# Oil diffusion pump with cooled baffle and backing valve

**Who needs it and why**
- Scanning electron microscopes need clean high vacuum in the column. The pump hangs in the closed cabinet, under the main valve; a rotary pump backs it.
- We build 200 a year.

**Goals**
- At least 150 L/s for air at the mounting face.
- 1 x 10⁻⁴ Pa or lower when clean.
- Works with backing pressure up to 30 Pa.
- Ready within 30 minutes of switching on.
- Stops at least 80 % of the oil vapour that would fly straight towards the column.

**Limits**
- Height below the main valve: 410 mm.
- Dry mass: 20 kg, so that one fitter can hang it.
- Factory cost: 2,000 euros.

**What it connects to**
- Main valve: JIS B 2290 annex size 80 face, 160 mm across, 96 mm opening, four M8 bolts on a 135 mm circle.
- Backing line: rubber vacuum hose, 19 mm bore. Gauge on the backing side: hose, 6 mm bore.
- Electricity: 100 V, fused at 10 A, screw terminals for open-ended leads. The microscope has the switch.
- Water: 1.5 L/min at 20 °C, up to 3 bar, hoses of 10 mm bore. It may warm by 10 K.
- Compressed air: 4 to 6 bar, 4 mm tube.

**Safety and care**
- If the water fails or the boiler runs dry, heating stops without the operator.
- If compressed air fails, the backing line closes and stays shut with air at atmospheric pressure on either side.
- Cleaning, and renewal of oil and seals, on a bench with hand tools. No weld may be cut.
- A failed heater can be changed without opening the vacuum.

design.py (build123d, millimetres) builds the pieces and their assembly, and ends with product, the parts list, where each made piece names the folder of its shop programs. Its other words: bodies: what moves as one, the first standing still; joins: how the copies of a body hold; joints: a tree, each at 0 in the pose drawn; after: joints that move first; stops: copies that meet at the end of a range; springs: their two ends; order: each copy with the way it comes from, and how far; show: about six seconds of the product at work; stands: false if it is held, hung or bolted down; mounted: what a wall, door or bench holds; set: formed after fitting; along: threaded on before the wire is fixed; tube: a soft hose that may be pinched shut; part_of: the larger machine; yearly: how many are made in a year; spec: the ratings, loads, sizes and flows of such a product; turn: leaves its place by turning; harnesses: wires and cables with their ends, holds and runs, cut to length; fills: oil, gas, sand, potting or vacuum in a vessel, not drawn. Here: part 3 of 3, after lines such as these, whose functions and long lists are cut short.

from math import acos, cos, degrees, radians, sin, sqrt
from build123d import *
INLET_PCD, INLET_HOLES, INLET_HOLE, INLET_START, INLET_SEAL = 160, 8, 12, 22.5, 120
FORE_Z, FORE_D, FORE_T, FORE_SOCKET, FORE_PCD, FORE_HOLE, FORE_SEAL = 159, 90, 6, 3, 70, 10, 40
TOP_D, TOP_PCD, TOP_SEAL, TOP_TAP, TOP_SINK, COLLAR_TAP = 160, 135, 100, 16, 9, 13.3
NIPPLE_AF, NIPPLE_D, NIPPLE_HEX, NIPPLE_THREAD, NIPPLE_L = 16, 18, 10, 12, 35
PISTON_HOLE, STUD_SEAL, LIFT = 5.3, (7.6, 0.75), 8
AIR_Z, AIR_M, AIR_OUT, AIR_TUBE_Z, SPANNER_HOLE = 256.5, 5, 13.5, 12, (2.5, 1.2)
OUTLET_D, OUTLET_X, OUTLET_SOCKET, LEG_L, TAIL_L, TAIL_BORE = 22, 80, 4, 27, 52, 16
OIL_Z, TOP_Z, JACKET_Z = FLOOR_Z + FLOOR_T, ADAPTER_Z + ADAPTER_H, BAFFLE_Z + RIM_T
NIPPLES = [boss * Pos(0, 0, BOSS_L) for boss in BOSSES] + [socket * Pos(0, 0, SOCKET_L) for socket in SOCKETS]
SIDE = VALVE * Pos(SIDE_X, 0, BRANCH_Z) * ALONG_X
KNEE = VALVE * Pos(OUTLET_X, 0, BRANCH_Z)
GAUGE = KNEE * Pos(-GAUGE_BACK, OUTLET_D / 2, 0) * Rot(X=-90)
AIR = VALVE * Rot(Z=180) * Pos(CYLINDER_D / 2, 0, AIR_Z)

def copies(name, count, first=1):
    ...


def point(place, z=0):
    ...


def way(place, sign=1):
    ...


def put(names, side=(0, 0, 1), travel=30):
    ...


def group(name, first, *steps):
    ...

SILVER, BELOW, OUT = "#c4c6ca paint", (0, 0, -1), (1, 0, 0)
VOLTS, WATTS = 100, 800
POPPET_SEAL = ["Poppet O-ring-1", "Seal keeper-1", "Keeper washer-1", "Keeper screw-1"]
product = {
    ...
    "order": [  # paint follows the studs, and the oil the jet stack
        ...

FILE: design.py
        group("piston", "Piston-1", put("Cylinder O-ring-2")),
        group("works", "Poppet-1", put("Stem-1"), put("Poppet pin-1", way(GAUGE)), *[put(name, BELOW) for name in POPPET_SEAL],
              *[put(name, travel=40) for name in ("@bonnet", "Cylinder-1", "@piston", "Stud O-ring-1", "Indicator rod-1")],
              put("Spring-1", travel=70), put("Spring retainer-1", travel=70),
              {"put": ["Circlip-1"], "path": [way(SIDE, -3.3), [0, 0, 50]]}),  # pushed on from the side while a press holds the retainer down
        *[put(name, travel=90) for name in ("@works", "Upper ring-1", "Cylinder cap-1", "Rod guide-1", copies("Guide screw", 3))],
        put("Air elbow-1", way(SIDE, -1)), put("Air tube-1"),
    ],
    "show": [{"move": {"valve": lift}, "seconds": 1.5} for lift in (LIFT, 0, LIFT, 0)],
    "spec": {
        "size": [None, None, TOP_Z + 1], "volts": VOLTS, "watts": WATTS, "mbar": 3e-7, "range_c": [15, 220], "meets": ["silicone oil", "water"],
        "mates": [["Adapter-1", "JIS B 2290 VG80 seal face", [0, 0, TOP_Z], [0, 0, 1]], ["Adapter-1", f"PCD {TOP_PCD}"], ["Adapter-1", "M8"],
                  ["Inlet flange-1", f"PCD {INLET_PCD}"], ["Foreline flange-1", f"PCD {FORE_PCD}"],
                  ["Water boss-1", "G1/4"], ["Water socket-2", "G1/4"], ["Cylinder-1", "M5"], ["Earth stud-1", "M4"],
                  ["Hose nipple-1", "hose 10"], ["Hose nipple-4", "hose 10"], ["Hose tail-1", "hose 19"], ["Gauge nipple-1", "hose 6"]],
        "vacuum": [f"{name}-1" for name in (
            "Barrel", "Boiler floor", "Inlet flange", "Baffle liner", "Adapter", "Foreline arm", "Foreline elbow", "Foreline flange", "Foot flange", "Valve seat",
            "Valve body", "Valve branch", "Poppet", "Stem", "Bonnet", "Outlet flange", "Outlet stub", "Outlet leg", "Hose tail", "Gauge nipple")] + copies("Baffle rim", 2),
        "wetted": ["Cooling coil-1", "Baffle jacket-1", "Baffle liner-1", "Water divider-1", "Water hose-1", *copies("Hose nipple", 4),
                   *copies("Baffle rim", 2), *copies("Water boss", 2), *copies("Water socket", 2)],
        "hot": {"Heater element-1": 480, "Platen-1": 350, "Boiler floor-1": 280},
        "work": [{"drive": "valve", "by": "fluid", "out": "valve", "travel": LIFT, "rated": 300}],  # 4 bar under the piston
        "loads": [{"in": "Cylinder-1", "bar": 6}, {"in": "Cooling coil-1", "bar": 3}, {"in": "Baffle jacket-1", "bar": 3}],
        "flows": [{"of": "water", "bar": 3, "in": point(NIPPLES[0], NIPPLE_L - 2), "out": point(NIPPLES[3], NIPPLE_L - 2), "bore": 5},
                  {"of": "air", "bar": 6, "in": point(AIR * Pos(AIR_OUT, 0, 0), AIR_TUBE_Z + 15), "out": point(AIR * Pos(-8, 0, 0), -3)},
                  {"of": "vacuum", "bar": 1, "in": [0, 0, TOP_Z - 3], "out": point(KNEE, 3 - LEG_L - TAIL_L), "open": {"valve": LIFT}, "shut": {"valve": 0}}],
    },
}
